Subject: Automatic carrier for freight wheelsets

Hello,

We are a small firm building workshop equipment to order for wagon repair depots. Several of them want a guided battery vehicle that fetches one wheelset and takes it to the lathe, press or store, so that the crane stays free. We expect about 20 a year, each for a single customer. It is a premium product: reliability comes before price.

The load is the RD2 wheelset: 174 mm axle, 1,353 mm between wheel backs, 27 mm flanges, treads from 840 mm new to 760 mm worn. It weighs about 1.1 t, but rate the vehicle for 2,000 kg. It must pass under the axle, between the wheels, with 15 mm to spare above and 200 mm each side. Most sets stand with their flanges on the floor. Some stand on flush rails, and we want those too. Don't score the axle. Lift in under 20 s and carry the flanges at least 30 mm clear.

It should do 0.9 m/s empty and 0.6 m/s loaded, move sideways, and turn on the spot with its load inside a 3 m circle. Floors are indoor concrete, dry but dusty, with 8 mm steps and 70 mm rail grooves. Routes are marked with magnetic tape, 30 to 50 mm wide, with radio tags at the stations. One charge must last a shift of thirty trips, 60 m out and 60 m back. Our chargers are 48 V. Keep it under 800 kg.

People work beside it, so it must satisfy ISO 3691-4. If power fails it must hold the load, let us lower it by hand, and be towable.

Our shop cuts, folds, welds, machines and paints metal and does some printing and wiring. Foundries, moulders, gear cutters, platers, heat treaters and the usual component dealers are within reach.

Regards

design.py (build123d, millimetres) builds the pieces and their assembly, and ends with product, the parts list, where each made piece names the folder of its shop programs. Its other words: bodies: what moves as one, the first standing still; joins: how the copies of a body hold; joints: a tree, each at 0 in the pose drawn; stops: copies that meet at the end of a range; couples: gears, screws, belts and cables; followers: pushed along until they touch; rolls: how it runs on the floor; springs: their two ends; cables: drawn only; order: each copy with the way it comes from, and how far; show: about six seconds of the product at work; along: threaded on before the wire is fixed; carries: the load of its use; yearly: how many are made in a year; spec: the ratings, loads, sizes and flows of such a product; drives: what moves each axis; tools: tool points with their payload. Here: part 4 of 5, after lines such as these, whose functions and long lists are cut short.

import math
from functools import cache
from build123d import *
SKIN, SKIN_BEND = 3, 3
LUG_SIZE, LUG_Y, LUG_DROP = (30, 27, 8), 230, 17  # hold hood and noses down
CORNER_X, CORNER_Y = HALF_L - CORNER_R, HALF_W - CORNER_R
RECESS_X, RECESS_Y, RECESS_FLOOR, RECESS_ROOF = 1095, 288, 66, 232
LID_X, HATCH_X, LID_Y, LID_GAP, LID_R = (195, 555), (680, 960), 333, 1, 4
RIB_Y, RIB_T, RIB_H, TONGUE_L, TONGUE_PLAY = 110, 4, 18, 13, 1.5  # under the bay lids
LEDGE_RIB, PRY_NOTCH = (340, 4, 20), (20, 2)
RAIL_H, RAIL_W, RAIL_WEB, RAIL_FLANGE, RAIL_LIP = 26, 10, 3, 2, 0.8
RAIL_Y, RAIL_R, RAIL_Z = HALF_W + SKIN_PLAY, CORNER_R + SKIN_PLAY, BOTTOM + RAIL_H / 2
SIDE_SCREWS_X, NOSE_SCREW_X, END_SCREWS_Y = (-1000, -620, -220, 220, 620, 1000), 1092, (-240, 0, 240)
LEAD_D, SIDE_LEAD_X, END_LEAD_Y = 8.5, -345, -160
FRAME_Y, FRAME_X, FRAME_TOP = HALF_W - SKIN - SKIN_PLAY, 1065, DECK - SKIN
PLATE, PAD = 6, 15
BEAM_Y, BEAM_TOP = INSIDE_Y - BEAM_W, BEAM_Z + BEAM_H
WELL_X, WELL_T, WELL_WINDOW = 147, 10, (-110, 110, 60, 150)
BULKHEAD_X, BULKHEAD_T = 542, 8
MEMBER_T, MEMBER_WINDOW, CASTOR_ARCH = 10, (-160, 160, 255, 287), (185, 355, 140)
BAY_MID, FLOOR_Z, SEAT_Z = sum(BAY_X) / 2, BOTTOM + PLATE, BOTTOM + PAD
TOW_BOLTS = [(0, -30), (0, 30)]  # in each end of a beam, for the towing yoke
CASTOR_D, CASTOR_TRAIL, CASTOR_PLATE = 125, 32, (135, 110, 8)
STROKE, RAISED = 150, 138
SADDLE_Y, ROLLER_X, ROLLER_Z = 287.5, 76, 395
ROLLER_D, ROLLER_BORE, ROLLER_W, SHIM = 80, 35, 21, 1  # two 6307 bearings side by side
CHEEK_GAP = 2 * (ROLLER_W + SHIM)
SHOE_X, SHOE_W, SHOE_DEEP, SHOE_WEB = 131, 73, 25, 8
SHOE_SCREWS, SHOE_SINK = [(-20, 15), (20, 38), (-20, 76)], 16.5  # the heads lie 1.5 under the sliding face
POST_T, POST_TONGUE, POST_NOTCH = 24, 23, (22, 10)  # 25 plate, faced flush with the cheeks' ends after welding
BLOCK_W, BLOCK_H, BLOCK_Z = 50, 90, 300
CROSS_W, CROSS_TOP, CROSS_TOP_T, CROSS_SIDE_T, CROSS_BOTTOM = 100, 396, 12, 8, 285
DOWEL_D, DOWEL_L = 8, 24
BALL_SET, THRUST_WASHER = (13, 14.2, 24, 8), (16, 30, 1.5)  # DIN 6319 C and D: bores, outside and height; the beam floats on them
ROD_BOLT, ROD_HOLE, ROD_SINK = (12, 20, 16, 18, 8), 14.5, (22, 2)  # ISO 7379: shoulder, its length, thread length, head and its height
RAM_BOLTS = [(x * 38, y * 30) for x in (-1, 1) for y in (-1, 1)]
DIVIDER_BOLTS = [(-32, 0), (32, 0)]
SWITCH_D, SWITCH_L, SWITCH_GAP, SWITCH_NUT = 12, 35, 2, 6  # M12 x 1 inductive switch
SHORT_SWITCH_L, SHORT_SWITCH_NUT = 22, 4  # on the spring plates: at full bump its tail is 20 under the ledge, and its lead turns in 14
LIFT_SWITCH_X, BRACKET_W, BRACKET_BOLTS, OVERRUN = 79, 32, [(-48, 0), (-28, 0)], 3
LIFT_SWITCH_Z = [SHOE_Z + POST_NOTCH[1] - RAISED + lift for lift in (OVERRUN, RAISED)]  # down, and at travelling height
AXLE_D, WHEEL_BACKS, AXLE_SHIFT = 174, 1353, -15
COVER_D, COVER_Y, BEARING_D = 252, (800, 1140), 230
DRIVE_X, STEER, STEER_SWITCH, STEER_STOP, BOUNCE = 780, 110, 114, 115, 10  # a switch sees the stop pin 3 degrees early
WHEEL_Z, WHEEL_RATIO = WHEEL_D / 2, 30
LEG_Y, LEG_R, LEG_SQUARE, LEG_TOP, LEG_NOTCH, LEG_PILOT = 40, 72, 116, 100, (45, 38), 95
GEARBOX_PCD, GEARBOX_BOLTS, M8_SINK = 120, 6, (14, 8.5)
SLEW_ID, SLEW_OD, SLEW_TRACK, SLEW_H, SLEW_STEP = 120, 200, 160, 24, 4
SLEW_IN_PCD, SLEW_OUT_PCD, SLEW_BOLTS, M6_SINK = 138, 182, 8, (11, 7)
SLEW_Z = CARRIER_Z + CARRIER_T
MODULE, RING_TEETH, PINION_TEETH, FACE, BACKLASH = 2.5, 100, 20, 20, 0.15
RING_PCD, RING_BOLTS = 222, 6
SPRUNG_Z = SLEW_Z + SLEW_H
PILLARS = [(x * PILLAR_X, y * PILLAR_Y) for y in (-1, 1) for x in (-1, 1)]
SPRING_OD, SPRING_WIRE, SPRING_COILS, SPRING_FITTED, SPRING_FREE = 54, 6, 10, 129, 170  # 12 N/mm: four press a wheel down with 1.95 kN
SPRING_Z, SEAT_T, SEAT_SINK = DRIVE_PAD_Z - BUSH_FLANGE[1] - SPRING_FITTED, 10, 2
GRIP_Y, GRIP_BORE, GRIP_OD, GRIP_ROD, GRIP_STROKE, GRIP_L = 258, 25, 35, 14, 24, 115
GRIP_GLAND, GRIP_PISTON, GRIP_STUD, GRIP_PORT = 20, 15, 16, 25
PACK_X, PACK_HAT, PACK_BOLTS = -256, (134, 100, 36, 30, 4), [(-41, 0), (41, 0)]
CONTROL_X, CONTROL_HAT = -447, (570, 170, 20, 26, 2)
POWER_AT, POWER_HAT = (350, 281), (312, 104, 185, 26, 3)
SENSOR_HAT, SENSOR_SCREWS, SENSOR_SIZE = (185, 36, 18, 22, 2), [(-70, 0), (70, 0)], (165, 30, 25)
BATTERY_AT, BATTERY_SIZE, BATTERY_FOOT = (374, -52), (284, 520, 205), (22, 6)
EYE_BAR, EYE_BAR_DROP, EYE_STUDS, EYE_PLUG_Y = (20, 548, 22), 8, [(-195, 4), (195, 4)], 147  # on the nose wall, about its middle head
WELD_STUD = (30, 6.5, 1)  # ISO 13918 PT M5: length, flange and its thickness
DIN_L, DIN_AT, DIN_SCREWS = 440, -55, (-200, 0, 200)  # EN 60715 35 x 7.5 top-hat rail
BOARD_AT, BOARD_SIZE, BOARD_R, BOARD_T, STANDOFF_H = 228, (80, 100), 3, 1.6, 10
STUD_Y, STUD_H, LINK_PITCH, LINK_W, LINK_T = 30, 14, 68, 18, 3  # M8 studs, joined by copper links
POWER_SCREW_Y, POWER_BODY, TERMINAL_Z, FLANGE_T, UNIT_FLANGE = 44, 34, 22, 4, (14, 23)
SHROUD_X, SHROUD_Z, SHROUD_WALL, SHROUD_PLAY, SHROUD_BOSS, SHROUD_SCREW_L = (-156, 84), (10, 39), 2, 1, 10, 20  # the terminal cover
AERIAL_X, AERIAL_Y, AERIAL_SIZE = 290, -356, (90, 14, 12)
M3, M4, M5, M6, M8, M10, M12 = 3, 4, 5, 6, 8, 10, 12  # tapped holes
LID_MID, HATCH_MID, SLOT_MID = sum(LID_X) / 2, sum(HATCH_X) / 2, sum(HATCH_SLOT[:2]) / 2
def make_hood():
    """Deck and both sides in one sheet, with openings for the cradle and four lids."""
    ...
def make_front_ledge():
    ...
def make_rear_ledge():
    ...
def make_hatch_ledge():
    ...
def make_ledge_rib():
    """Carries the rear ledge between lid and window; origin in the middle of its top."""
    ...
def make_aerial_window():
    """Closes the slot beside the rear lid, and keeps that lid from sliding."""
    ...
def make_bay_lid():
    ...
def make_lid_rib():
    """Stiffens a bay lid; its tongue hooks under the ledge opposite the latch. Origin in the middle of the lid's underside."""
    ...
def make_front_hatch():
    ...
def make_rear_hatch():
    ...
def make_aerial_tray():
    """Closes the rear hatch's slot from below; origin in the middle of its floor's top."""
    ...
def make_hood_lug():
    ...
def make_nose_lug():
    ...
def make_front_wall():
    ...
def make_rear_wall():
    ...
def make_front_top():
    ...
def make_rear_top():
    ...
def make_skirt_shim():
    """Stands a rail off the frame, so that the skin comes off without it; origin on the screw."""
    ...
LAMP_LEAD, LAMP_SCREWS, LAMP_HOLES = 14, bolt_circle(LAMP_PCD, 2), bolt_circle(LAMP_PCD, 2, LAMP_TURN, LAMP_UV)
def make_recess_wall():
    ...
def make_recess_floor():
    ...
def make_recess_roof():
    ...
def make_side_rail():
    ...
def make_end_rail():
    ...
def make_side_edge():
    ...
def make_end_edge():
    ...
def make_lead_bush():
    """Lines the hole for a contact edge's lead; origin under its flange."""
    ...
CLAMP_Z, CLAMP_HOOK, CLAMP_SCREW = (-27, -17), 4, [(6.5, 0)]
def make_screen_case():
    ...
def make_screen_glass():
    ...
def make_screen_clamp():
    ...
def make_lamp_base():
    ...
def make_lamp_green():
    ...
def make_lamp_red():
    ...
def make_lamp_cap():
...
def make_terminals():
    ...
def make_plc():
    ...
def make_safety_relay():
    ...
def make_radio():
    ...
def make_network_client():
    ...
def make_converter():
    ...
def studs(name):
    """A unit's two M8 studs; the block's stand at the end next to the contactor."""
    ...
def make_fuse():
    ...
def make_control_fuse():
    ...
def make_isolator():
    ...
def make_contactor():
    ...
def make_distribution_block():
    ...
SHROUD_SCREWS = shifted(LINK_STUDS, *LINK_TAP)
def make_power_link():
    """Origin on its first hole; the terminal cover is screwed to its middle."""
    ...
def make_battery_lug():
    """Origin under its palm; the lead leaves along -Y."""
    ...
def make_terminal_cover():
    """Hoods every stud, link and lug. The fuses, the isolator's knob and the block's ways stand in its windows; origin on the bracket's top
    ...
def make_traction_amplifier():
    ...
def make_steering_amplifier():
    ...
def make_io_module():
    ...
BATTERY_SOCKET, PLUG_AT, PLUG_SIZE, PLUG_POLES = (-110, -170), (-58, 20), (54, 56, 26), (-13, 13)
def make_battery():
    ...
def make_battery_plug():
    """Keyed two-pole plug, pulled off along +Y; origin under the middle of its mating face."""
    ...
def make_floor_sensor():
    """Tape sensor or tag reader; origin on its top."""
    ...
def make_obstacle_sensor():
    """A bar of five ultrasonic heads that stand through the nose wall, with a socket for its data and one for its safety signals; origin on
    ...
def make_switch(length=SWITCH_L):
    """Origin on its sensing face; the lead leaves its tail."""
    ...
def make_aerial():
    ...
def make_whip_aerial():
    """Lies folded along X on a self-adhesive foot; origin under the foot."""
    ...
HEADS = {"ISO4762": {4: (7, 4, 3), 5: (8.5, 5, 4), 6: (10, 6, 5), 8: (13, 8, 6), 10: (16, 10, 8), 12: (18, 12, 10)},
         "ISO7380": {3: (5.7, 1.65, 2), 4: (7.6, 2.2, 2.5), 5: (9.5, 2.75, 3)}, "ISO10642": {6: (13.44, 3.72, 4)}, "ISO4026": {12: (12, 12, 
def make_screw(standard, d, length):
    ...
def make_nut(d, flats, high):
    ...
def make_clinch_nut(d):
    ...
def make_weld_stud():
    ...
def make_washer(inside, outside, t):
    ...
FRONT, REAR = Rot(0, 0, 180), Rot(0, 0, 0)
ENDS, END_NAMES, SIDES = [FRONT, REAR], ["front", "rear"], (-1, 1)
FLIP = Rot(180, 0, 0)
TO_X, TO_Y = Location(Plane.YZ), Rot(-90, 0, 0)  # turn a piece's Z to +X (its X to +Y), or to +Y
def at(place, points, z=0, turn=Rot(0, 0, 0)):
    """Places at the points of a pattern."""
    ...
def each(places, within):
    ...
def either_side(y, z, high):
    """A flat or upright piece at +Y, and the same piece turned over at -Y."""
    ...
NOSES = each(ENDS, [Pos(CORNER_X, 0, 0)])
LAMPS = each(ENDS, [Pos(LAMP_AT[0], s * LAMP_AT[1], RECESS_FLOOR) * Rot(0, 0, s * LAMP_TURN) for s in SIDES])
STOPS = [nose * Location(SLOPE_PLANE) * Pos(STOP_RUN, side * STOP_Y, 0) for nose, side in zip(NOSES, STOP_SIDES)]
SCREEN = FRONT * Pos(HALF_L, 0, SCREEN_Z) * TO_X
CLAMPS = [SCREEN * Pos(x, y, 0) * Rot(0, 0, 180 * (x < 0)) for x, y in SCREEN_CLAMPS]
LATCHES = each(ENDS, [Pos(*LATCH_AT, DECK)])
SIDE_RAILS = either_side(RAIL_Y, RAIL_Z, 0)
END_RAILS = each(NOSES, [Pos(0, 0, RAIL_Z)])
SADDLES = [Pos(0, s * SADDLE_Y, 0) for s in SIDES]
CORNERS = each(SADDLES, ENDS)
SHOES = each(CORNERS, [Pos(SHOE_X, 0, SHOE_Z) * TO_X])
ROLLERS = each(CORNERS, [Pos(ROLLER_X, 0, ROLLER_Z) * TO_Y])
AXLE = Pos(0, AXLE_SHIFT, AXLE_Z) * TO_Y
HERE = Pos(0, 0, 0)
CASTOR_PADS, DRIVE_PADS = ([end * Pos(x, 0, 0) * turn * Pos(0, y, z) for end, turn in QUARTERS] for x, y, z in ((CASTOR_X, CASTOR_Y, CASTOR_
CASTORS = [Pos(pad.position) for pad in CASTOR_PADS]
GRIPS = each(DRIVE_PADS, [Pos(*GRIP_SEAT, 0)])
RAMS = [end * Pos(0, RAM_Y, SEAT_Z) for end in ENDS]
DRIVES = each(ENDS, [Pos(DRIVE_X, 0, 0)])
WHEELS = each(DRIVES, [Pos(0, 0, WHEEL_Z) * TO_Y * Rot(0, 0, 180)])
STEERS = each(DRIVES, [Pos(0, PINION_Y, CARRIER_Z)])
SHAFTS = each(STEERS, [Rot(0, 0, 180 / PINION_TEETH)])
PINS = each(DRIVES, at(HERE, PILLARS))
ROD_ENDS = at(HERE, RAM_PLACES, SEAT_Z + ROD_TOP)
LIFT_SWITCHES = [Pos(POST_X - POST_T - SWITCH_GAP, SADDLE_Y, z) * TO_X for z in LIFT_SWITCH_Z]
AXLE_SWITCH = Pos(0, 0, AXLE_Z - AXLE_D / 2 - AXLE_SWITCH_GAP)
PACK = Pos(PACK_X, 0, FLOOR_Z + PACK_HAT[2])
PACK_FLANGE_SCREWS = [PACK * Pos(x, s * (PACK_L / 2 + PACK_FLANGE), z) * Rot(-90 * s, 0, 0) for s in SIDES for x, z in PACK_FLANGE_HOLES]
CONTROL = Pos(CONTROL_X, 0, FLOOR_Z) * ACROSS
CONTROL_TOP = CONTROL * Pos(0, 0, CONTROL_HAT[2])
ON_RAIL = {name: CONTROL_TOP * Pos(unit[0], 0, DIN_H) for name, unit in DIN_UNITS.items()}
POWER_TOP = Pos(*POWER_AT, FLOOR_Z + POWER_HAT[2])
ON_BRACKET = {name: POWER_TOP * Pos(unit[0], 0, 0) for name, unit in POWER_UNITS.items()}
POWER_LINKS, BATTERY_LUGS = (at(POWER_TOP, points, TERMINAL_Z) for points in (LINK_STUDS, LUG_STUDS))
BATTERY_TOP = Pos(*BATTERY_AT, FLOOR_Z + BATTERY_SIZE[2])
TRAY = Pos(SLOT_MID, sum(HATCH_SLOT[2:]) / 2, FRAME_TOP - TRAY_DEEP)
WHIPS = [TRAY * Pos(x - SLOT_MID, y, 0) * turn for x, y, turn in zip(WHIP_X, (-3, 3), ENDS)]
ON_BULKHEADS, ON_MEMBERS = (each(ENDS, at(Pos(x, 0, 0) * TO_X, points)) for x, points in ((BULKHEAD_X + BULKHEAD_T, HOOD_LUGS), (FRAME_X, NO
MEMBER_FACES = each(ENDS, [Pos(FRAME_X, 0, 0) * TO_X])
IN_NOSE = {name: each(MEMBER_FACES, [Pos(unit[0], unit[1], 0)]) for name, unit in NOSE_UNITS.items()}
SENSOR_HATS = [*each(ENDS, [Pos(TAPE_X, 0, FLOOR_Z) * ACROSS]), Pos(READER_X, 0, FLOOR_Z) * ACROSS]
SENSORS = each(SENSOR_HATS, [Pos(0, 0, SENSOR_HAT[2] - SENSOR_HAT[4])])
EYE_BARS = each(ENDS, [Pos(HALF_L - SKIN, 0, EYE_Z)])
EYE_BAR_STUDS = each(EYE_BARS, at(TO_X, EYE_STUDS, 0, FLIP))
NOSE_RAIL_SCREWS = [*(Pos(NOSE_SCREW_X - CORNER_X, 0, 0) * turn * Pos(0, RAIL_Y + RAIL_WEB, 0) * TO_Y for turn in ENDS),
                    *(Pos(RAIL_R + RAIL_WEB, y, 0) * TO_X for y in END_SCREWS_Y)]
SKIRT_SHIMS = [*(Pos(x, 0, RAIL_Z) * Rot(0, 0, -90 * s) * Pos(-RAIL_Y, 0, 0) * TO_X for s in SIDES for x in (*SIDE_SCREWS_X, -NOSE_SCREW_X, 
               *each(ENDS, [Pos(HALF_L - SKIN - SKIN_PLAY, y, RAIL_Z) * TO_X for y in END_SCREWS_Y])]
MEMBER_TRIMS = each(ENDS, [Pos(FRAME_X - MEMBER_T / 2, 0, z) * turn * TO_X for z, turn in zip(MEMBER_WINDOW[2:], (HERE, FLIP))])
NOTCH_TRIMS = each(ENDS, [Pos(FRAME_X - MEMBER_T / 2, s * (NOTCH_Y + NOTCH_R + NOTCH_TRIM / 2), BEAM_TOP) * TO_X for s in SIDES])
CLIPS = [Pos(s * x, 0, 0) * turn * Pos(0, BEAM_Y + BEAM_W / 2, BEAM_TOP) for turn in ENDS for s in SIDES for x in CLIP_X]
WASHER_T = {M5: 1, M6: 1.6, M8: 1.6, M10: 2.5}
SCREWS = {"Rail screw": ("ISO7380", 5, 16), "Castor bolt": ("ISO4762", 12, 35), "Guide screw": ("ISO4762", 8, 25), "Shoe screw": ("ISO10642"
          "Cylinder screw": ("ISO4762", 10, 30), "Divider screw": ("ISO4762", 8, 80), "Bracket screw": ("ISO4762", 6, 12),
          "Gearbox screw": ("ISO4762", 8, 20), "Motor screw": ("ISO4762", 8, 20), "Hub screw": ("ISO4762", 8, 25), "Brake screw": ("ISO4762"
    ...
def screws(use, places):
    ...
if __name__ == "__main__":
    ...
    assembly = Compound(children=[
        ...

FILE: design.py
        *[p * make_ram_rod() for p in RAMS],  # Cylinder rod
        *screws("Cylinder screw", each(RAMS, at(HERE, RAM_BOLTS, PAD))),  # Cylinder screw
        Pos(0, 0, SEAT_Z) * make_divider(),  # Flow divider-1

        *screws("Divider screw", at(HERE, DIVIDER_BOLTS, SEAT_Z + DIVIDER_SIZE[2])),  # Divider screw
        Pos(LIFT_SWITCH_X, SADDLE_Y, SEAT_Z) * make_switch_bracket(),  # Switch bracket-1
        *screws("Bracket screw", at(HERE, BRACKET_SCREWS, SEAT_Z + SKIN)),  # Bracket screw
        *[p * make_switch() for p in LIFT_SWITCHES],  # Lift switch
        *[Pos(x, SADDLE_Y, z) * TO_X * make_nut(12, 18, SWITCH_NUT) for z in LIFT_SWITCH_Z for x in (LIFT_SWITCH_X, LIFT_SWITCH_X - SKIN - SWITCH_NUT)],  # Lift switch nut

        Pos(0, 0, CROSS_TOP - CROSS_TOP_T) * make_cross_top(),  # Cross beam top-1
        *[end * Pos(CROSS_W / 2 - CROSS_SIDE_T, 0, CROSS_BOTTOM) * TO_X * make_cross_side() for end in ENDS],  # Cross beam side
        *[p * Pos(0, -CHEEK_GAP / 2, ROLLER_Z) * Location(Plane.XZ) * make_cheek() for p in CORNERS],  # Cheek
        *[p * Pos(0, 0, BLOCK_Z) * make_saddle_block() for p in SADDLES],  # Saddle block
        *[p * Pos(0, 0, -SHOE_WEB - POST_T) * make_post() for p in SHOES],  # Post
        *[p * make_shoe() for p in SHOES],  # Shoe
        *screws("Shoe screw", each(SHOES, at(HERE, SHOE_SCREWS, (SHOE_SINK - HEADS["ISO10642"][6][0]) / -2))),  # Shoe screw
        *[p * make_roller_pin() for p in ROLLERS],  # Roller pin
        *[p * make_roller_inner() for p in each(ROLLERS, [Pos(0, 0, -ROLLER_W), HERE])],  # Roller inner ring
        *[p * make_roller_outer() for p in each(ROLLERS, [Pos(0, 0, -ROLLER_W), HERE])],  # Roller outer ring
        *[p * make_roller_shim() for p in each(ROLLERS, [Pos(0, 0, -ROLLER_W - SHIM), Pos(0, 0, ROLLER_W)])],  # Roller shim
        *[p * make_ball_washer() for p in ROD_ENDS],  # Spherical washer
        *[p * make_ball_seat() for p in ROD_ENDS],  # Spherical seat
        *[p * Pos(0, 0, BALL_SET[3]) * make_washer(*THRUST_WASHER) for p in ROD_ENDS],  # Thrust washer
        *[p * make_rod_bolt() for p in ROD_ENDS],  # Rod bolt
        AXLE_SWITCH * make_switch(),  # Axle switch-1
        Pos(0, 0, CROSS_TOP - CROSS_TOP_T) * FLIP * make_nut(12, 18, SWITCH_NUT),  # Axle switch nut-1

        Pos(PACK_X, 0, FLOOR_Z) * make_pack_foot(),  # Pack foot-1
        PACK * make_pack_manifold(),  # Pack manifold-1
        PACK * make_pack_motor(),  # Pack motor-1
        PACK * make_pack_tank(),  # Pack tank-1
        PACK * make_pack_valve(),  # Pack valve-1
        *screws("Pack flange screw", PACK_FLANGE_SCREWS),  # Pack flange screw
        *screws("Valve screw", at(PACK, VALVE_HOLES, PACK_H + VALVE_H)),  # Valve screw
        *screws("Manifold screw", at(PACK, PACK_BOLTS, -PACK_HAT[4], FLIP)),  # Manifold screw
        *screws("Pack screw", at(HERE, PACK_SCREWS, FLOOR_Z + PACK_HAT[4])),  # Pack screw
        CONTROL * make_control_plate(),  # Control plate-1
        *[p * make_clinch_nut(M4) for p in at(CONTROL_TOP, DIN_HOLES, -CONTROL_HAT[4], FLIP)],  # DIN rail nut
        *[p * make_clinch_nut(M3) for p in at(CONTROL_TOP, STANDOFFS, -CONTROL_HAT[4], FLIP)],  # Standoff nut
        *screws("Control plate screw", at(HERE, CONTROL_SCREWS, FLOOR_Z + CONTROL_HAT[4])),  # Control plate screw
        CONTROL_TOP * Pos(DIN_AT, 0, 0) * make_din_rail(),  # DIN rail-1
        *screws("DIN rail screw", at(CONTROL_TOP, DIN_HOLES, DIN_T)),  # DIN rail screw
        ON_RAIL["terminals"] * make_terminals(),  # Terminals-1
        ON_RAIL["plc"] * make_plc(),  # PLC-1
        ON_RAIL["safety"] * make_safety_relay(),  # Safety relay-1
        ON_RAIL["radio"] * make_radio(),  # Radio receiver-1
        ON_RAIL["network"] * make_network_client(),  # Network client-1
        ON_RAIL["converter"] * make_converter(),  # Converter-1
        *[p * make_standoff() for p in at(CONTROL_TOP, STANDOFFS)],  # Standoff
        CONTROL_TOP * Pos(BOARD_AT, 0, STANDOFF_H) * make_driver_board(),  # Driver board-1
        *screws("Board screw", at(CONTROL_TOP, STANDOFFS, STANDOFF_H + BOARD_T)),  # Board screw
        Pos(*BATTERY_AT, FLOOR_Z) * make_battery(),  # Battery-1
        BATTERY_TOP * Pos(*PLUG_AT, 0) * make_battery_plug(),  # Battery plug-1
        *screws("Battery screw", at(HERE, BATTERY_SCREWS, FLOOR_Z + BATTERY_FOOT[1])),  # Battery screw
        Pos(*POWER_AT, FLOOR_Z) * make_power_bracket(),  # Power bracket-1
        *[p * make_clinch_nut(M5) for p in at(POWER_TOP, POWER_UNIT_SCREWS, -POWER_HAT[4], FLIP)],  # Power unit nut
        *screws("Power bracket screw", at(HERE, POWER_SCREWS, FLOOR_Z + POWER_HAT[4])),  # Power bracket screw
        ON_BRACKET["fuse"] * make_fuse(),  # Main fuse-1
        ON_BRACKET["control"] * make_control_fuse(),  # Control fuse-1
        ON_BRACKET["isolator"] * make_isolator(),  # Isolator-1
        ON_BRACKET["contactor"] * make_contactor(),  # Main contactor-1
        ON_BRACKET["block"] * make_distribution_block(),  # Distribution block-1
        *screws("Power unit screw", at(POWER_TOP, POWER_UNIT_SCREWS, FLANGE_T)),  # Power unit screw
        *[p * make_power_link() for p in POWER_LINKS],  # Power link
        *[p * make_battery_lug() for p in BATTERY_LUGS],  # Battery lug
        *[p * make_nut(8, 13, 6.8) for name, place in ON_BRACKET.items() for p in at(place, studs(name), TERMINAL_Z + LINK_T)],  # Terminal nut
        POWER_TOP * make_terminal_cover(),  # Terminal cover-1
        *[p * make_screw("ISO4762", M4, SHROUD_SCREW_L) for p in at(POWER_TOP, SHROUD_SCREWS, SHROUD_Z[1])],  # Terminal cover screw
        *[p * make_traction_amplifier() for p in IN_NOSE["traction"]],  # Traction amplifier
        *[p * make_steering_amplifier() for p in IN_NOSE["steering"]],  # Steering amplifier
        *[p * make_io_module() for p in IN_NOSE["io"]],  # Remote IO
        *screws("Amplifier screw", each(MEMBER_FACES, at(HERE, NOSE_UNIT_SCREWS, FLANGE_T))),  # Amplifier screw
        *[p * make_sensor_bracket() for p in SENSOR_HATS],  # Sensor bracket
        *screws("Sensor bracket screw", each(SENSOR_HATS, at(HERE, hat_bolts(SENSOR_HAT), SENSOR_HAT[4]))),  # Sensor bracket screw
        *[p * make_floor_sensor() for p in SENSORS[:2]],  # Tape sensor
        SENSORS[2] * make_floor_sensor(),  # Tag reader-1
        *screws("Sensor screw", each(SENSORS, at(HERE, SENSOR_SCREWS, SENSOR_HAT[4]))),  # Sensor screw
        Pos(AERIAL_X, AERIAL_Y, BEAM_TOP) * make_aerial(),  # Aerial-1
        *[p * make_member_trim() for p in MEMBER_TRIMS],  # Member trim
        *[end * Pos(WELL_X + WELL_T / 2, 0, WELL_WINDOW[2]) * TO_X * make_well_trim() for end in ENDS],  # Well trim
        *[p * make_notch_trim() for p in NOTCH_TRIMS],  # Notch trim
        *[p * make_well_grommet() for p in each(ENDS, at(TO_X, HOSE_HOLES, WELL_X))],  # Well grommet
        *[p * make_bulkhead_grommet() for p in each(ENDS, at(TO_X, HOSE_HOLES, BULKHEAD_X))],  # Bulkhead grommet
        *[p * make_cable_clip() for p in CLIPS],  # Cable clip

        HERE * make_hood(),  # Hood-1
        Pos(-LID_MID, 0, FRAME_TOP - SKIN) * make_front_ledge(),  # Front ledge-1
        Pos(LID_MID, 0, FRAME_TOP - SKIN) * make_rear_ledge(),  # Rear ledge-1
        *[end * Pos(HATCH_MID, 0, FRAME_TOP - SKIN) * make_hatch_ledge() for end in ENDS],  # Hatch ledge
        Pos(BULKHEAD_X - 2 - LEDGE_RIB[0] / 2, LEDGE_RIB[1] / 2 - LID_Y, FRAME_TOP - SKIN) * make_ledge_rib(),  # Ledge rib-1
        Pos(LID_MID, 0, FRAME_TOP) * make_aerial_window(),  # Aerial window-1
        *[p * make_hood_lug() for p in ON_BULKHEADS],  # Hood lug
        *[p * make_nose_lug() for p in ON_MEMBERS],  # Nose lug
        *screws("Lug screw", each(ON_BULKHEADS, [Pos(0, 0, LUG_SIZE[2])]) + each(ON_MEMBERS, [Pos(0, 0, -MEMBER_T) * FLIP])),  # Lug screw
        *[end * Pos(LID_MID, 0, FRAME_TOP) * make_bay_lid() for end in ENDS],  # Bay lid
        *[end * Pos(LID_MID, s * RIB_Y + RIB_T / 2, FRAME_TOP) * Location(Plane.XZ) * make_lid_rib() for end in ENDS for s in SIDES],  # Lid rib
        FRONT * Pos(HATCH_MID, 0, FRAME_TOP) * make_front_hatch(),  # Front hatch-1
        REAR * Pos(HATCH_MID, 0, FRAME_TOP) * make_rear_hatch(),  # Rear hatch-1
        TRAY * make_aerial_tray(),  # Aerial tray-1
        *[p * make_whip_aerial() for p in WHIPS],  # Whip aerial
        *[p * make_latch_body() for p in LATCHES],  # Latch body
        *[p * make_latch_clamp() for p in LATCHES],  # Latch clamp
        *[p * make_latch_cam() for p in LATCHES],  # Latch cam
        NOSES[0] * make_front_wall(),  # Front wall-1
        NOSES[1] * make_rear_wall(),  # Rear wall-1
        NOSES[0] * make_front_top(),  # Front top-1
        NOSES[1] * make_rear_top(),  # Rear top-1
        *[p * make_recess_wall() for p in each(NOSES, either_side(CORNER_Y, RECESS_FLOOR, RECESS_ROOF - RECESS_FLOOR))],  # Recess wall
        *[p * make_recess_floor() for p in each(NOSES, either_side(CORNER_Y, RECESS_FLOOR - SKIN, SKIN))],  # Recess floor
        *[p * make_recess_roof() for p in each(NOSES, either_side(CORNER_Y, RECESS_ROOF, SKIN))],  # Recess roof
        *[p * make_lamp_base() for p in LAMPS],  # Light base
        *[p * make_lamp_green() for p in LAMPS],  # Light green tier
        *[p * make_lamp_red() for p in LAMPS],  # Light red tier
        *[p * make_lamp_cap() for p in LAMPS],  # Light cap
        *screws("Lamp screw", each(LAMPS, at(HERE, LAMP_SCREWS, -SKIN, FLIP))),  # Lamp screw
        *[p * make_stop_body() for p in STOPS],  # Stop button body
        *[p * make_stop_head() for p in STOPS],  # Stop button head
        *[p * Pos(0, 0, STOP_PANEL - SKIN) * make_stop_nut() for p in STOPS],  # Stop button nut
        *[p * make_stop_contacts() for p in STOPS],  # Stop button contacts
        *[p * make_weld_stud() for p in EYE_BAR_STUDS],  # Obstacle sensor stud
        *[p * make_obstacle_sensor() for p in EYE_BARS],  # Obstacle sensor
        *[p * Pos(0, 0, EYE_BAR[0]) * make_washer(5.3, 10, WASHER_T[M5]) for p in EYE_BAR_STUDS],  # Obstacle sensor washer
        *[p * Pos(0, 0, EYE_BAR[0] + WASHER_T[M5]) * make_nut(5, 8, 4.7) for p in EYE_BAR_STUDS],  # Obstacle sensor nut
        SCREEN * make_screen_case(),  # Screen case-1
        SCREEN * make_screen_glass(),  # Screen glass-1
        *[p * make_screen_clamp() for p in CLAMPS],  # Screen clamp
        *screws("Screen clamp screw", each(CLAMPS, at(HERE, CLAMP_SCREW, -SKIN - SCREWS["Screen clamp screw"][2], FLIP))),  # Screen clamp screw
        *[p * make_skirt_shim() for p in SKIRT_SHIMS],  # Skirt shim
        *[p * make_side_rail() for p in SIDE_RAILS],  # Side rail
        *[p * make_end_rail() for p in END_RAILS],  # End rail
        *screws("Rail screw", each(SIDE_RAILS, [Pos(x, RAIL_WEB, 0) * TO_Y for x in SIDE_SCREWS_X]) + each(END_RAILS, NOSE_RAIL_SCREWS)),  # Rail screw
        *[p * TO_Y * make_lead_bush() for p in each(SIDE_RAILS, [Pos(SIDE_LEAD_X, RAIL_WEB, 0)])],  # Side lead bush
        *[p * TO_X * make_lead_bush() for p in each(END_RAILS, [Pos(RAIL_R + RAIL_WEB, END_LEAD_Y, 0)])],  # End lead bush
        *[p * make_side_edge() for p in SIDE_RAILS],  # Side contact edge
        *[p * make_end_edge() for p in END_RAILS],  # End contact edge

        AXLE * make_axle(),  # Wheelset axle-1
        *[AXLE * turn * Pos(0, 0, WHEEL_BACKS / 2) * make_rail_wheel() for turn in (HERE, FLIP)],  # Wheelset wheel
        *[AXLE * turn * Pos(0, 0, COVER_Y[0]) * make_bearing_cover() for turn in (HERE, FLIP)],  # Wheelset cover
    ])


# ---------------------------------------------------------------- product

ORANGE, YELLOW = "#f4691c paint", "#f7a416 paint"
S235, S355, DC01, DX51, C45, CRMO = "mild steel S235", "structural steel S355", "steel DC01", "galvanised steel DX51D", "steel C45", "alloy steel 42CrMo4"
MADE = [(S355, ORANGE, ["Seat plate", "Well wall", "Guide pad", "Bulkhead", "End member", "Box beam", "Tow plate", "Castor pad", "Drive pad", "Gusset"]),
        (S235, ORANGE, ["Front floor", "Rear floor", "Side plate", "Nose floor", "Rim", "Lid rib", "Ledge rib", "Hood lug", "Nose lug"]),
        (DC01, ORANGE, ["Hood", "Front ledge", "Rear ledge", "Hatch ledge", "Bay lid", "Front hatch", "Rear hatch", "Front wall", "Rear wall", "Front top",
                        "Rear top", "Recess wall", "Recess floor", "Recess roof"]),
        (S355, YELLOW, ["Cross beam top", "Cross beam side", "Cheek", "Saddle block", "Post"]),
        (S355, "dark grey paint", ["Spring plate", "Carrier plate", "Carrier leg"]), (S235, "dark grey paint", ["Cable fence"]), (S355, "blackened steel", ["Cable drum"]),
        (C45, YELLOW, ["Roller pin"]), (C45, "blackened steel", ["Guide", "Floating guide", "Wheel hub", "Stop pin", "Spring seat", "Guide bush"]), (C45, "chrome", ["Guide pin"]),
        (CRMO, "blackened steel", ["Ring gear", "Pinion"]), ("phosphor bronze", "#9a7268 bronze", ["Shoe"]), ("copper", "tin", ["Power link"]),
        ("spring steel", "blue paint", ["Spring"]), (S235, "zinc steel", ["Pack foot", "Tyre ring", "Skirt shim"]),
        (DX51, "zinc steel", ["Control plate", "Power bracket", "Switch bracket", "Guide shim", "Tyre guard"]), ("ABS V0", "grey plastic", ["Terminal cover"]),
        ("acrylic", "#55525e plastic", ["Aerial window"]), ("ASA", "black plastic", ["Aerial tray"]),
        ("aluminium 5052-H32", "aluminium", ["Sensor bracket"]), ("aluminium 6063-T6", "aluminium", ["Side rail", "End rail"]), ("FR4", "green", ["Driver board"])]
PITCH = {3: 0.5, 4: 0.7, 5: 0.8, 6: 1, 8: 1.25, 10: 1.5, 12: 1.75}


def thread(d, points, z0, z1, male=False, pitch=None):
    return [{"male": male, "d": d, "pitch": pitch or PITCH[d], "from": [x, y, z0], "to": [x, y, z1]} for x, y in points]


def unit(name, *parts, **more):
    """The pieces of one bought unit: each a name, material, finish, grams and its threads, if any."""
    return {piece: {"bought": name, "material": material, "finish": finish, "grams": grams, **({"threads": threads[0]} if threads else {}), **more}
            for piece, material, finish, grams, *threads in parts}


AXIS = [(0, 0)]
pieces = {name: {"folder": name.lower().replace(" ", "_"), "material": material, "finish": finish} for material, finish, group in MADE for name in group}
pieces["Spring plate"]["threads"] = thread(SWITCH_D, LIMIT_SWITCHES, 0, PAD, pitch=1)
pieces["Cross beam top"]["threads"] = thread(SWITCH_D, AXIS, 0, CROSS_TOP_T, pitch=1)
pieces["Tow plate"]["threads"] = thread(M12, TOW_BOLTS, 0, PAD)
pieces |= {use: {"bought": f"{standard} M{d}x{length}"} for use, (standard, d, length) in SCREWS.items()}
pieces |= {name: {"bought": size} for name, size in [("Castor nut", "ISO4032 M12"), ("Jack nut", "ISO4035 M12"), ("Terminal nut", "ISO4032 M8"), ("Guide washer", "ISO7089 M8"),
           ("Grip nut", "ISO4032 M10"), ("Obstacle sensor washer", "ISO7089 M5"), ("Obstacle sensor nut", "ISO4032 M5"),
           ("Standoff nut", "CLINCH M3"), ("DIN rail nut", "CLINCH M4"), ("Power unit nut", "CLINCH M5"),
           ("Guide dowel", f"ISO2338 {DOWEL_D}x{DOWEL_L}"), *((f"{use} switch nut", "ISO4035 M12x1") for use in ("Lift", "Axle"))]}

for bought in [
    unit("twin-wheel swivel castor, top plate 135 x 110, 125 x 35 polyurethane, 800 kg", ("Castor plate", "steel", "zinc steel", 1300),
         ("Castor fork", "steel", "zinc steel", 1900), ("Castor wheels", "polyurethane on cast iron", "#a8352a plastic", 4200)),
    unit("four-point ball slewing ring 120 x 200 x 24, sealed", ("Slewing ring outer", "bearing steel", "ground steel", 1650, thread(M6, SLEW_OUT_HOLES, SLEW_H, SLEW_STEP)),
         ("Slewing ring inner", "bearing steel", "ground steel", 1350)),
    unit("servo gear motor 48 V 400 W, 50:1 planetary gearbox 32 N m (48 peak), multi-turn absolute safety encoder",
         ("Steering gearbox", "steel", "steel", 1100, thread(M5, STEER_HOLES, 0, -12)),
         ("Steering motor", "aluminium", "black paint", 1300), ("Steering shaft", "steel", "ground steel", 150, thread(M5, AXIS, STEER_TIP, STEER_TIP - 14))),
    unit("planetary wheel gearbox 30:1, 160 N m (300 peak), 700 kg wheel load", ("Wheel gearbox carrier", "steel", "black paint", 3600, thread(M8, GEARBOX_HOLES, LEG_Y, LEG_Y - 16)),
         ("Wheel gearbox output", "steel", "steel", 3400, thread(M8, HUB_HOLES, HUB_FACE, HUB_FACE + 15)), ("Wheel gearbox sun", "steel", "ground steel", 280)),
    unit("servo motor 48 V 1.5 kW, 4.8 N m, 3000 rpm, 2500-line encoder, IP65",
         ("Traction motor housing", "aluminium", "black paint", 1900, thread(M4, BRAKE_SEATS, MOTOR_BACK, MOTOR_BACK - 11)), ("Traction motor stator", "steel", "copper", 2400),
         ("Traction motor rotor", "steel", "ground steel", 1600), ("Traction motor encoder", "pa6", "black plastic", 60)),
    unit("spring-applied brake 4 N m, 24 V, bore 14, 87 x 42.3, flange", ("Brake body", S235, "zinc steel", 876),
         ("Brake plate", S235, "grey steel", 207), ("Brake disc", "steel hub, aluminium disc with linings", "black linings", 80)),
    unit("wrapped composite bush 25 x 28 x 20", ("Guide liner", "mild steel strip with sintered bronze and PTFE lining", "tin-plated steel", 18.73)),
    unit("press-in rod wiper 25 x 32 x 4, steel case, NBR lip", ("Guide wiper", "rubber NBR", "black rubber", 4)),
    *(unit("nylon cable tie, 4.8 x 1.3 strap, drawn round a flat bundle", (f"{where} tie", "pa66", "natural white nylon", 1.3)) for where in ("Drum", "Fence", "Traction", "Steering")),
    unit("press-on tyre 200 x 70 x 170, polyurethane 93 A on a steel band", ("Tyre", "polyurethane on steel", "#d9822b plastic", 1500)),
    unit("parallel key DIN6885 A 5 x 5 x 20, steel C45", ("Pinion key", C45, "bright steel", 3.71)),
    unit("large or penny washer ISO7093 M6, 18 x 1.6, zinc steel", ("Pinion washer", "mild steel", "zinc steel", 2.79)),
    unit("hydraulic cylinder 50/32 x 150, 160 bar, flanged, with 5:1 pilot check valve, 1.2 l/min pressure-compensated lowering regulator between it and the piston, "
         "and two outlets behind a hose-burst valve",
         ("Cylinder barrel", "steel", "black paint", 4400), ("Cylinder rod", "steel, hard chromed", "chrome", 1500, thread(M10, AXIS, ROD_TOP, ROD_TOP - 20))),
    unit("hydraulic pull cylinder 25/14 x 24, 160 bar, flanged, single-acting, 150 N return spring, G1/4", ("Grip cylinder barrel", "steel", "black paint", 800),
         ("Grip cylinder rod", "steel, hard chromed", "chrome", 170, thread(M10, AXIS, GRIP_SHOULDER, GRIP_SHOULDER + GRIP_STUD, True))),
    unit("large or penny washer ISO7093 M10, 30 x 2.5, zinc steel", ("Grip washer", "mild steel", "zinc steel", 12.2)),
    *(unit(f"slit push-in rubber grommet for a 24 mm hole, 24 x 10.5, {t} mm plate", (f"{where} grommet", "rubber NBR", "black rubber", grams))
      for where, t, grams in (("Well", WELL_T, 8), ("Bulkhead", BULKHEAD_T, 7))),
    unit("spherical washer and conical seat DIN 6319 C 13 and D 14.2, hardened",
         ("Spherical washer", "steel", "blackened steel", 8), ("Spherical seat", "steel", "blackened steel", 10)),
    unit("composite thrust washer 16 x 30 x 1.5, PTFE-lined", ("Thrust washer", "mild steel strip with sintered bronze and PTFE lining", "tin-plated steel", 5.6)),
    unit("shoulder screw 12 x 20, M10, ISO 7379, 12.9", ("Rod bolt", "alloy steel 12.9", "blackened steel", 40.2, thread(M10, AXIS, 0, -ROD_BOLT[2], True))),
    unit("hydraulic gear flow divider 50:50, 2.4 l/min, phasing relief valves, G1/4", ("Flow divider", "steel", "zinc steel", 3000)),
    unit("hydraulic power pack 48 V 800 W, 2.4 l/min, 70 bar relief, 20 bar on the rod line, hand pump, 3 l tank, 4/3 valve 24 V with manual override",
         ("Pack manifold", "aluminium", "aluminium", 4900,
         thread(M10, PACK_BOLTS, 0, 18) + thread(M5, VALVE_HOLES, PACK_H, PACK_H - 13)
         + [{"male": False, "d": M6, "pitch": PITCH[M6], "from": [x, s * PACK_L / 2, z], "to": [x, s * (PACK_L / 2 - 13), z]} for s in SIDES for x, z in PACK_FLANGE_HOLES]),
         ("Pack motor", "steel", "black paint", 7500), ("Pack tank", "steel", "black paint", 4400), ("Pack valve", "steel", "blue paint", 2000)),
    unit("ball bearing 6307-2RS, 35 x 80 x 21", ("Roller inner ring", "bearing steel", "ground steel", 170), ("Roller outer ring", "bearing steel", "chrome", 290)),
    unit("shim ring 35 x 45 x 1, steel, DIN 988", ("Roller shim", "steel", "steel", 5)),
    *(unit(f"inductive proximity switch M12 x 1, {length} long, 24 V PNP, {reach}", (f"{use} switch", "brass", "nickel", grams, thread(SWITCH_D, AXIS, -length, 0, True, 1)))
      for use, length, reach, grams in (("Steering", SHORT_SWITCH_L, "4 mm flush", 16), ("Lift", SWITCH_L, "4 mm flush", 25), ("Axle", SWITCH_L, "6 mm quasi-flush", 25))),
    unit("thin panel nut M12x1, hexagon 17, 4 thick, brass", ("Steering switch nut", "brass", "nickel", 4.6, thread(SWITCH_D, AXIS, 0, SHORT_SWITCH_NUT, pitch=1))),
    unit("top-hat rail EN 60715 35 x 7.5", ("DIN rail", "steel", "zinc steel", 150)),
    unit("fused terminal block set for DIN rail, 24 V 10 A", ("Terminals", "pa6", "grey plastic", 250)),
    unit("PLC 24 V 12 W with CANopen and Ethernet", ("PLC", "pc", "dark grey plastic", 500)),
    unit("configurable safety relay with expansion 24 V 5 W, PL e, two-channel inputs for stop buttons, contact edges, obstacle sensors, steering cams and radio, "
         "outputs for speed and field selection", ("Safety relay", "pa6", "yellow plastic", 450)),
    unit("safety radio remote control receiver 24 V 3 W, PL d, two-channel hold-to-run and stop outputs", ("Radio receiver", "pc", "grey plastic", 300)),
    unit("wireless network client 24 V 5 W", ("Network client", "aluminium", "blue paint", 300)),
    unit("DC converter 48 V to 24 V 240 W", ("Converter", "aluminium", "aluminium", 750)),
    unit("male-female hexagon standoff M3 x 10 + 6, 5.5 across flats, brass",
         ("Standoff", "brass", "brass", 2.23, thread(M3, AXIS, -STANDOFF_RELIEF, -STANDOFF_THREAD, True) + thread(M3, AXIS, STANDOFF_H, STANDOFF_H - STANDOFF_THREAD))),
    unit("lithium iron phosphate battery 48 V 100 Ah, with protection board, inner 175 A fuse, thermistors, charge socket and keyed 175 A plug",
         ("Battery", "steel", "dark blue paint", 52000), ("Battery plug", "pc", "blue plastic", 150)),
    unit("bare ring terminal 50 mm2, M8", ("Battery lug", "copper, tinned", "tin", 17)),
    unit("nylon socket cap screw M4 x 20", ("Terminal cover screw", "pa66", "natural white nylon", 0.4, thread(M4, AXIS, 0, -SHROUD_SCREW_L, True))),
    unit("fuse holder with 10 A fuse, 80 V, and a through terminal for the return", ("Control fuse", "pa6", "black plastic", 60)),
    *(unit(name, (piece, "pa6", finish, grams, thread(M8, studs(key), TERMINAL_Z, TERMINAL_Z + STUD_H, True))) for name, piece, key, finish, grams in (
        ("fuse holder with 125 A strip fuse, 80 V, M8 studs 60 apart", "Main fuse", "fuse", "black plastic", 200),
        ("battery isolator switch 48 V 250 A", "Isolator", "isolator", "red plastic", 300),
        ("DC contactor 48 V 200 A, 24 V coil, with precharge", "Main contactor", "contactor", "black plastic", 450),
        ("two-pole distribution block 160 A, blade-fused ways of 50, 50, 30, 20 and 20 A", "Distribution block", "block", "grey plastic", 400))),
    unit("servo amplifier 48 V, 40 A, 100 A peak, current limit set to 38 A and 88 A peak, CANopen, safe torque off, safe stop 1, safely limited speed, brake output",
         ("Traction amplifier", "aluminium", "black paint", 1100)),
    unit("servo amplifier 48 V, 12 A, 30 A peak, current limit set to 5.8 A and 8.8 A peak, CANopen, safe torque off, safe position cams, PL d",
         ("Steering amplifier", "aluminium", "black paint", 700)),
    unit("remote I/O module 24 V, M12 ports, with safety and network pass-through", ("Remote IO", "pc", "grey plastic", 450)),
    unit("magnetic tape sensor 24 V, 165 x 30 x 25", ("Tape sensor", "aluminium", "blue paint", 220, thread(M4, SENSOR_SCREWS, 0, -10))),
    unit("RFID tag reader 24 V", ("Tag reader", "pc", "black plastic", 180, thread(M4, SENSOR_SCREWS, 0, -10))),
    unit("ultrasonic safety sensor 24 V, PL d, five flush heads with lobes 70 degrees wide and 20 high, protective field 1.5 or 0.3 m by two select inputs, "
         "2.5 m warning field, two OSSD outputs", ("Obstacle sensor", "pc", "black plastic", 450)),
    unit("weld stud M5 x 30, ISO 13918 PT, steel 4.8, copper plated", ("Obstacle sensor stud", S235, "copper plated steel", 3.85, thread(M5, AXIS, 2, WELD_STUD[0], True))),
    unit("self-adhesive aerial with lead", ("Aerial", "abs", "black plastic", 25)),
    unit("folding whip aerial 2.4 and 5 GHz on a self-adhesive foot, with lead and SMA plug", ("Whip aerial", "abs", "#77777c plastic", 12)),
    unit("flat cabinet latch with key, 140 x 30", ("Latch body", "zinc", "chrome", 220), ("Latch clamp", "steel", "zinc steel", 40), ("Latch cam", "steel", "zinc steel", 30)),
    unit("stack light 70 mm, red and green LED, sounder in the cap, 24 V 4 W", ("Light base", "pc", "#d8d8d2 plastic", 90, thread(M4, LAMP_SCREWS, 0, 12)),
         ("Light green tier", "pc", "#19e08c plastic", 55), ("Light red tier", "pc", "#8c1a1a plastic", 55), ("Light cap", "pc", "#d8d8d2 plastic", 35)),
    unit("emergency stop button 22 mm, low 35 mm head, twist release, 2 NC",
         ("Stop button body", "pa6", "yellow plastic", 14, thread(STOP_D, AXIS, -STOP_NECK, -0.5, True, 1.5)), ("Stop button head", "pa6", "red plastic", 10),
         ("Stop button nut", "pa6", "grey plastic", 4, thread(STOP_D, AXIS, -STOP_PANEL - STOP_NUT_H, -STOP_PANEL, False, 1.5)),
         ("Stop button contacts", "pa6", "grey plastic", 28)),
    unit("touch screen panel 7 inch, 24 V 6 W", ("Screen case", "abs", "black plastic", 520), ("Screen glass", "glass", "#59626e plastic", 60),
         ("Screen clamp", "steel", "zinc steel", 12, thread(M4, CLAMP_SCREW, *CLAMP_Z))),
    unit("safety contact edge 26 x 32, straight, two channels, switches after 4 of 21 mm", ("Side contact edge", "rubber EPDM", "black rubber", 700)),
    unit("safety contact edge 26 x 32, for a bent rail, two channels, switches after 4 of 21 mm", ("End contact edge", "rubber EPDM", "black rubber", 370)),
    *(unit("flanged cable bush 8.3 x 5.2 x 15, nylon", (f"{where} lead bush", "pa6", "black plastic", 1)) for where in ("Side", "End")),
    unit("adhesive-lined edge trim for 10 mm plate, 290 long", ("Member trim", "rubber EPDM", "black rubber", 12)),
    unit("adhesive-lined edge trim for 10 mm plate, 50 long", ("Notch trim", "rubber EPDM", "black rubber", 2)),
    unit("adhesive-lined edge trim for 10 mm plate, 190 long", ("Well trim", "rubber EPDM", "black rubber", 8)),
    unit("self-adhesive cable clip 26 x 16 x 16, nylon", ("Cable clip", "pa6", "black plastic", 3)),
    unit("railway wheelset RD2 with bearing covers", ("Wheelset axle", "steel", "bright steel", 470000), ("Wheelset wheel", "steel", "#6b6868 steel", 325000),
         ("Wheelset cover", "HDPE", "#2b2b2e plastic", 3000), prop=True),
]:
    pieces |= bought


def of(piece, k=0, per=1):
    """Names of the copies of a piece in its k-th set."""
    return [f"{piece}-{k * per + i + 1}" for i in range(per)]


def one(piece, k=0):
    return f"{piece}-{k + 1}"


def point(place, x=0, y=0, z=0):
    return [round(v, 3) for v in (place * Pos(x, y, z)).position]


def way(place, x=0, y=0, z=0):
    return [round(b - a, 4) for a, b in zip(place.position, (place * Pos(x, y, z)).position)]


def put(copies, direction=None, travel=0):
    return {"put": copies if isinstance(copies, list) else [copies], **({"from": list(direction), "travel": travel} if direction else {})}


def group(name, *steps):
    return {"group": name, "steps": list(steps)}


UP, DOWN, ALONG_X, ALONG_Y = [0, 0, 1], [0, 0, -1], [1, 0, 0], [0, 1, 0]
OUT = [way(end, x=1) for end in ENDS]
bodies, joins, joints, stops, couples, followers, springs, drives, order = {"frame": []}, [], [], [], [], [], [], [], []


def hinge(name, on, moves, copies, where, axis, **more):
    bodies[moves] = copies
    joints.append({"name": name, "type": "hinge", "on": on, "moves": moves, "at": where, "axis": axis, **more})


def weld(piece, *others):
    joins.extend([piece, other, "weld"] for other in others)


# Frame: MIG fillet welds, from the lift well outward; the butt welds of the rims are dressed flush.
FLOORS = ["Front floor-1", "Rear floor-1"]
BEAMS, SIDE_PLATES = of("Box beam", 0, 2), of("Side plate", 0, 2)
PAD_SIDES = [int(pad.position.Y > 0) for pad in CASTOR_PADS]
order.append(put("Seat plate-1"))
for k in range(2):
    pads = of("Guide pad", 0, 4)[k::2]
    weld(one("Well wall", k), "Seat plate-1", FLOORS[k], *BEAMS, *SIDE_PLATES, *pads)
    weld(one("Bulkhead", k), FLOORS[k], *BEAMS, *SIDE_PLATES)
    weld(one("End member", k), one("Nose floor", k), *BEAMS, *SIDE_PLATES, *of("Castor pad", k, 2))
    weld(one("Rim", k), one("Nose floor", k), *SIDE_PLATES)
    weld(SIDE_PLATES[k], BEAMS[k], "Seat plate-1", *FLOORS)
    order += [put(copy, OUT[k], 60) for copy in (one("Well wall", k), *pads, FLOORS[k], one("Bulkhead", k))]
order += [put(BEAMS[k], [0, SIDES[k], 0], 60) for k in range(2)]
order += [put(one("End member", k), OUT[k], 60) for k in range(2)]
order += [put(of("Tow plate", k, 2), OUT[k], 60) for k in range(2)]
for k, side in enumerate(PAD_SIDES):
    weld(BEAMS[side], one("Castor pad", k), one("Drive pad", k), one("Tow plate", k))
    weld(one("Gusset", k), one("Drive pad", k), BEAMS[side], SIDE_PLATES[side])
order += [put(of("Castor pad", 0, 4), DOWN, 170), put(of("Drive pad", 0, 4), UP, 110), put(of("Gusset", 0, 4), DOWN, 190)]
order += [put(SIDE_PLATES[k], [0, SIDES[k], 0], 40) for k in range(2)]
order += [put(one(piece, k), OUT[k], 160) for piece in ("Nose floor", "Rim") for k in range(2)]

# Castors
for k, castor in enumerate(CASTORS):
    name = f"castor {k + 1}"
    hinge(f"{name} swivel", "frame", f"{name} fork", of("Castor fork", k), point(castor, z=CASTOR_RACE), UP)
    hinge(f"{name} roll", f"{name} fork", f"{name} wheels", of("Castor wheels", k), point(castor, CASTOR_TRAIL, 0, CASTOR_AXLE_Z), ALONG_Y)
    order.append(put([one(f"Castor {part}", k) for part in ("plate", "fork", "wheels")], DOWN, 170))
order += [put(of("Castor bolt", 0, 16), UP, 140),
          *({"put": of("Castor nut", 0, 16)[n::2], "path": [[0, 0, -13], [0, side * 18, 0], [0, 0, -150]]} for n, side in enumerate(SIDES))]
for k in range(len(PINS)):
    bush, liners, wipers = one("Guide bush", k), of("Guide liner", k, 2), of("Guide wiper", k, 2)
    joins += [[bush, one("Drive pad", 2 * (k // 4) + (PILLARS[k % 4][1] > 0)), "press"], *([copy, bush, "press"] for copy in liners + wipers)]
    order += [group(f"bush {k + 1}", put(bush), *(put(copy, end, 30) for pair in (liners, wipers) for copy, end in zip(pair, (DOWN, UP)))), put(f"@bush {k + 1}", DOWN, 210)]

# Steered drives: 1.5 kW servo, 4.8 N m x 30 x 0.9 at the wheel; 400 W servo, 50:1 gearbox of 32 N m and 5:1 gears at the steering axis.
# Both motors are stronger than their gearboxes. Each amplifier's current limit is set and locked before it first drives, so a tyre that jams in a rail groove only stalls it.
# Empty, a tyre bears 2.5 kN and grips with 150 N m on dry concrete; its brake gives 4 x 30 = 120 N m, so it doesn't lock.
# With 2000 kg the lift stands at 51 bar, and each grip cylinder adds 1.57 kN: a tyre bears 5.6 kN and grips with 3.4 kN, and a castor bears 3.8 kN.
#   The amplifiers then allow their set peak, 2 x 3 kN. From rest, a pair of castors needs 5.5 kN to mount a 10 mm step, and 5.7 kN to leave a 70 mm rail groove.
# The safety relay picks the safely limited speed and the sensors' field from the steering cams, the lower lift switch and the radio control's button:
#   both wheels within 2 degrees of straight, 1.5 m field: 1.05 m/s with the cradle down; 0.65 m/s with it raised, too slow for a dead stop to throw the axle off
#   within 20 degrees, in curves: 0.2 m/s
#   docking, which the PLC asks for at a station's tag: 0.3 m field, and only with it 0.2 m/s. That field is 0.94 m wide, and passes between the wheels
#     and under the axle. With the cradle raised it doesn't cover the load, so the operator must hold the button
#   beyond 20 degrees, sideways or in a spin, where no sensor looks: 0.08 m/s at the fastest corner, and only while the operator holds the button
# Stopping 2700 kg from 0.65 m/s takes 0.35 m, or 0.5 m on an oily floor, and from 0.2 m/s 45 mm. From 0.08 m/s it takes 13 mm: the edges switch after 4 of their 21.
# Hoisted by M12 eye bolts in place of the jack screws and set on stands, the vehicle lets a carrier drop out once the eight outer ring screws are undone.
for k, (end, drive, wheel) in enumerate(zip(END_NAMES, DRIVES, WHEELS)):
    sprung, carrier, motor_side, open_side = f"{end} spring plate", f"{end} carrier", way(wheel, z=1), way(wheel, z=-1)
    plate, top, leg, pinion = (one(piece, k) for piece in ("Spring plate", "Carrier plate", "Carrier leg", "Pinion"))
    dog, *stop_pins = of("Stop pin", k, 3)
    gearbox, motor, steering, brake, slew = ([one(f"{name} {part}", k) for part in parts] for name, parts in (
        ("Wheel gearbox", ("carrier", "output", "sun")), ("Traction motor", ("housing", "stator", "encoder", "rotor")),
        ("Steering", ("gearbox", "motor", "shaft")), ("Brake", ("body", "plate", "disc")), ("Slewing ring", ("outer", "inner"))))
    fixings = {use: of(use, k, count) for use, count in (("Gearbox screw", GEARBOX_BOLTS), ("Hub screw", GEARBOX_BOLTS), ("Motor screw", 4), ("Brake screw", 3),
               ("Steering screw", 4), ("Guard screw", 4), ("Jack screw", 2), ("Jack nut", 2), ("Inner ring screw", SLEW_BOLTS),
               ("Outer ring screw", SLEW_BOLTS), ("Ring gear screw", RING_BOLTS))}
    pins, seats, bolts, bushes, coils = (of(piece, k, 4) for piece in ("Guide pin", "Spring seat", "Spring screw", "Guide bush", "Spring"))
    switches, switch_nuts = of("Steering switch", k, 2), of("Steering switch nut", k, 2)
    drum, fence, drum_tie, fence_tie = (one(piece, k) for piece in ("Cable drum", "Cable fence", "Drum tie", "Fence tie"))
    guards, guard_ties = of("Tyre guard", k, 2), [one("Steering tie", k), one("Traction tie", k)]
    grips, grip_rods, grip_washers, grip_nuts = (of(f"Grip {part}", k, 2) for part in ("cylinder barrel", "cylinder rod", "washer", "nut"))
    bodies[sprung] = [plate, one("Ring gear", k), slew[0], *pins, *seats, *bolts, *stop_pins, *switches, *switch_nuts, fence, fence_tie,
                      *(copy for use in ("Outer ring screw", "Ring gear screw", "Jack screw", "Jack nut") for copy in fixings[use])]
    joints.append({"name": f"{end} suspension", "type": "slide", "on": "frame", "moves": sprung, "at": point(drive, z=SPRUNG_Z), "axis": UP, "range": [-BOUNCE, BOUNCE]})
    stops += [{"joint": f"{end} suspension", "at": -BOUNCE, "between": [plate, bushes[0]]}, {"joint": f"{end} suspension", "at": BOUNCE, "between": [seats[0], bushes[0]]}]
    for n, (barrel, *pulling) in enumerate(zip(grips, grip_rods, grip_washers, grip_nuts)):  # the oil draws each washer down on the plate
        name = f"{end} grip {n + 1}"
        bodies[name] = pulling
        joints.append({"name": name, "type": "slide", "on": "frame", "moves": name, "at": point(GRIPS[2 * k + n]), "axis": UP, "range": [-GRIP_STROKE / 2, GRIP_STROKE / 2]})
        stops += [{"joint": name, "at": side * GRIP_STROKE / 2, "between": [pulling[0], barrel]} for side in SIDES]
        followers.append({"joint": name, "between": [pulling[1], plate], "toward": -1})
    springs += [{"copy": coil, "from": ["frame", point(drive, *xy, SPRING_Z + SPRING_FITTED)], "to": [sprung, point(drive, *xy, SPRING_Z)]} for coil, xy in zip(coils, PILLARS)]
    hinge(f"{end} steering", sprung, carrier, [top, leg, dog, *guards, *guard_ties, drum, drum_tie, slew[1], gearbox[0], *motor[:3], *steering[:2], *brake[:2],
          *(copy for use in ("Gearbox screw", "Motor screw", "Brake screw", "Steering screw", "Guard screw", "Inner ring screw") for copy in fixings[use])],
          point(drive, z=SLEW_Z + SLEW_H / 2), UP, range=[-STEER, STEER])
    hinge(f"{end} pinion", carrier, f"{end} pinion", [pinion, steering[2], *(one(f"Pinion {part}", k) for part in ("key", "washer", "screw"))], point(STEERS[k]), UP)
    hinge(f"{end} wheel", carrier, f"{end} wheel", [one("Wheel hub", k), one("Tyre", k), one("Tyre ring", k), gearbox[1], *fixings["Hub screw"]], point(wheel), ALONG_Y)
    hinge(f"{end} rotor", carrier, f"{end} rotor", [motor[3], gearbox[2], brake[2]], point(wheel, z=MOTOR_FACE), ALONG_Y)
    couples += [{"follows": f"{end} pinion", "drive": f"{end} steering", "ratio": RING_TEETH / PINION_TEETH, "between": [pinion, one("Ring gear", k)]},
                {"follows": f"{end} rotor", "drive": f"{end} wheel", "ratio": -WHEEL_RATIO, "between": [gearbox[2], gearbox[1]], "unit": True}]
    drives += [{"joint": f"{end} steering", "by": [steering[1], steering[2]], "rated": 150, "peak": 230, "speed": 45},
               {"joint": f"{end} wheel", "by": [motor[1], motor[3]], "rated": 129, "peak": 300, "speed": 600, "brake": True}]
    weld(top, leg)
    weld(plate, fence)
    joins += [[one("Tyre", k), one("Wheel hub", k), "press"], [dog, top, "press"], [drum, slew[1], "press"], *([copy, plate, "press"] for copy in pins + stop_pins),
              [drum_tie, drum, "tie"], [fence_tie, fence, "tie"], *([tie, guard, "tie"] for tie, guard in zip(guard_ties, guards))]
    order += [group(f"{end} wheel", put(one("Wheel hub", k)), put(one("Tyre", k), open_side, 80)),
              group(f"{end} ring", put(slew), put(drum, DOWN, 70)),
              group(f"{end} plate", put(plate), put(fence, UP, 20), put(pins, UP, 200), put(stop_pins, DOWN, 20), put(one("Ring gear", k), DOWN, 180),
                    put(fixings["Ring gear screw"], UP, 40), put(switches, UP, 25), put(switch_nuts, UP, 25), put(fixings["Jack screw"], UP, 40), put(fixings["Jack nut"], UP, 30)),
              group(f"{end} drive", put(top), put(leg, DOWN, 30), put(dog, UP, 20), put(guards[1], open_side, 90), put(fixings["Guard screw"][2:], DOWN, 20),
                    put(gearbox, open_side, 90), put(fixings["Gearbox screw"], motor_side, 30),
                    put(motor, motor_side, 60), put(fixings["Motor screw"], motor_side, 140), put(brake, motor_side, 40), put(fixings["Brake screw"], motor_side, 60),
                    put(f"@{end} wheel", open_side, 90), put(one("Tyre ring", k), open_side, 20), put(fixings["Hub screw"], open_side, 35),
                    put(guards[0], open_side, 60), put(fixings["Guard screw"][:2], DOWN, 20), put(steering, DOWN, 50), put(fixings["Steering screw"], UP, 25),
                    put(one("Pinion key", k), way(SHAFTS[k], x=1), 10), put(pinion, UP, 30), put(one("Pinion washer", k), UP, 10), put(one("Pinion screw", k), UP, 25),
                    put(f"@{end} ring", UP, 40), put(fixings["Inner ring screw"], UP, 70), put(f"@{end} plate", UP, 220), put(fixings["Outer ring screw"], UP, 50)),
              put(f"@{end} drive", UP, 310), put(coils, DOWN, 200), put(seats, DOWN, 70), put(bolts, DOWN, 110),
              *(put(list(pair), DOWN, 280) for pair in zip(grips, grip_rods)), put(of("Grip cylinder screw", k, 4), DOWN, 200), put(grip_washers, UP, 40), put(grip_nuts, UP, 40),
              {"put": [drum_tie, fence_tie, *guard_ties], "in_place": "tied"}]

# Lift: two 50 mm pistons at 60 bar, with relief at 70 bar; the pistons are its stops. The shoes take all side load: the beam floats on the rods.
# Raising ends at the upper switch, 12 short of the stop, so the grip cylinders see only the pressure that the load makes.
# Lowering: each regulator passes 1.2 l/min at any load, 10 mm/s. The rod sides take only 1.4 of the pump's 2.4 l/min, so the rod line stands at
#   its 20 bar relief and holds the 5:1 check valves open. The cradle comes down only while the operator holds a button on the radio control.
# Without power, the valve's lowering pin is pushed in and the hand pump, under the front lid, opens the check valves.
# Its "brake" is the pilot check valve on each cylinder
BARRELS, RODS = of("Cylinder barrel", 0, 2), of("Cylinder rod", 0, 2)
CROSS = ["Cross beam top-1", *of("Cross beam side", 0, 2)]
INNER_CHEEKS = ["Cheek-1", "Cheek-4"]
bodies["cradle"] = [*CROSS, *RODS, "Axle switch-1", "Axle switch nut-1", *(copy for piece, count in (
    ("Cheek", 4), ("Saddle block", 2), ("Post", 4), ("Shoe", 4), ("Shoe screw", 12), ("Roller pin", 4), ("Roller inner ring", 8), ("Roller shim", 8),
    ("Spherical washer", 2), ("Spherical seat", 2), ("Thrust washer", 2), ("Rod bolt", 2)) for copy in of(piece, 0, count))]
joints.append({"name": "lift", "type": "slide", "on": "frame", "moves": "cradle", "at": [0, 0, FRAME_TOP], "axis": UP, "range": [-RAISED, STROKE - RAISED]})
stops += [{"joint": "lift", "at": at_end, "between": [RODS[0], BARRELS[0]]} for at_end in (-RAISED, STROKE - RAISED)]
drives.append({"joint": "lift", "by": [BARRELS[0], RODS[0]], "rated": 23500, "peak": 27400, "speed": 10, "brake": True})
weld(CROSS[0], *CROSS[1:])
saddles, rollers = [], []
for k in range(2):
    cheeks, posts, tie = of("Cheek", k, 2), of("Post", k, 2), one("Saddle block", k)
    outer, outward = cheeks[1 - k], [0, SIDES[k], 0]
    weld(INNER_CHEEKS[k], *CROSS)
    for cheek in cheeks:
        weld(cheek, tie, *posts)
    saddles += [put(INNER_CHEEKS[k], outward, 30), put([tie, *posts], outward, 70), put(outer, outward, 30)]
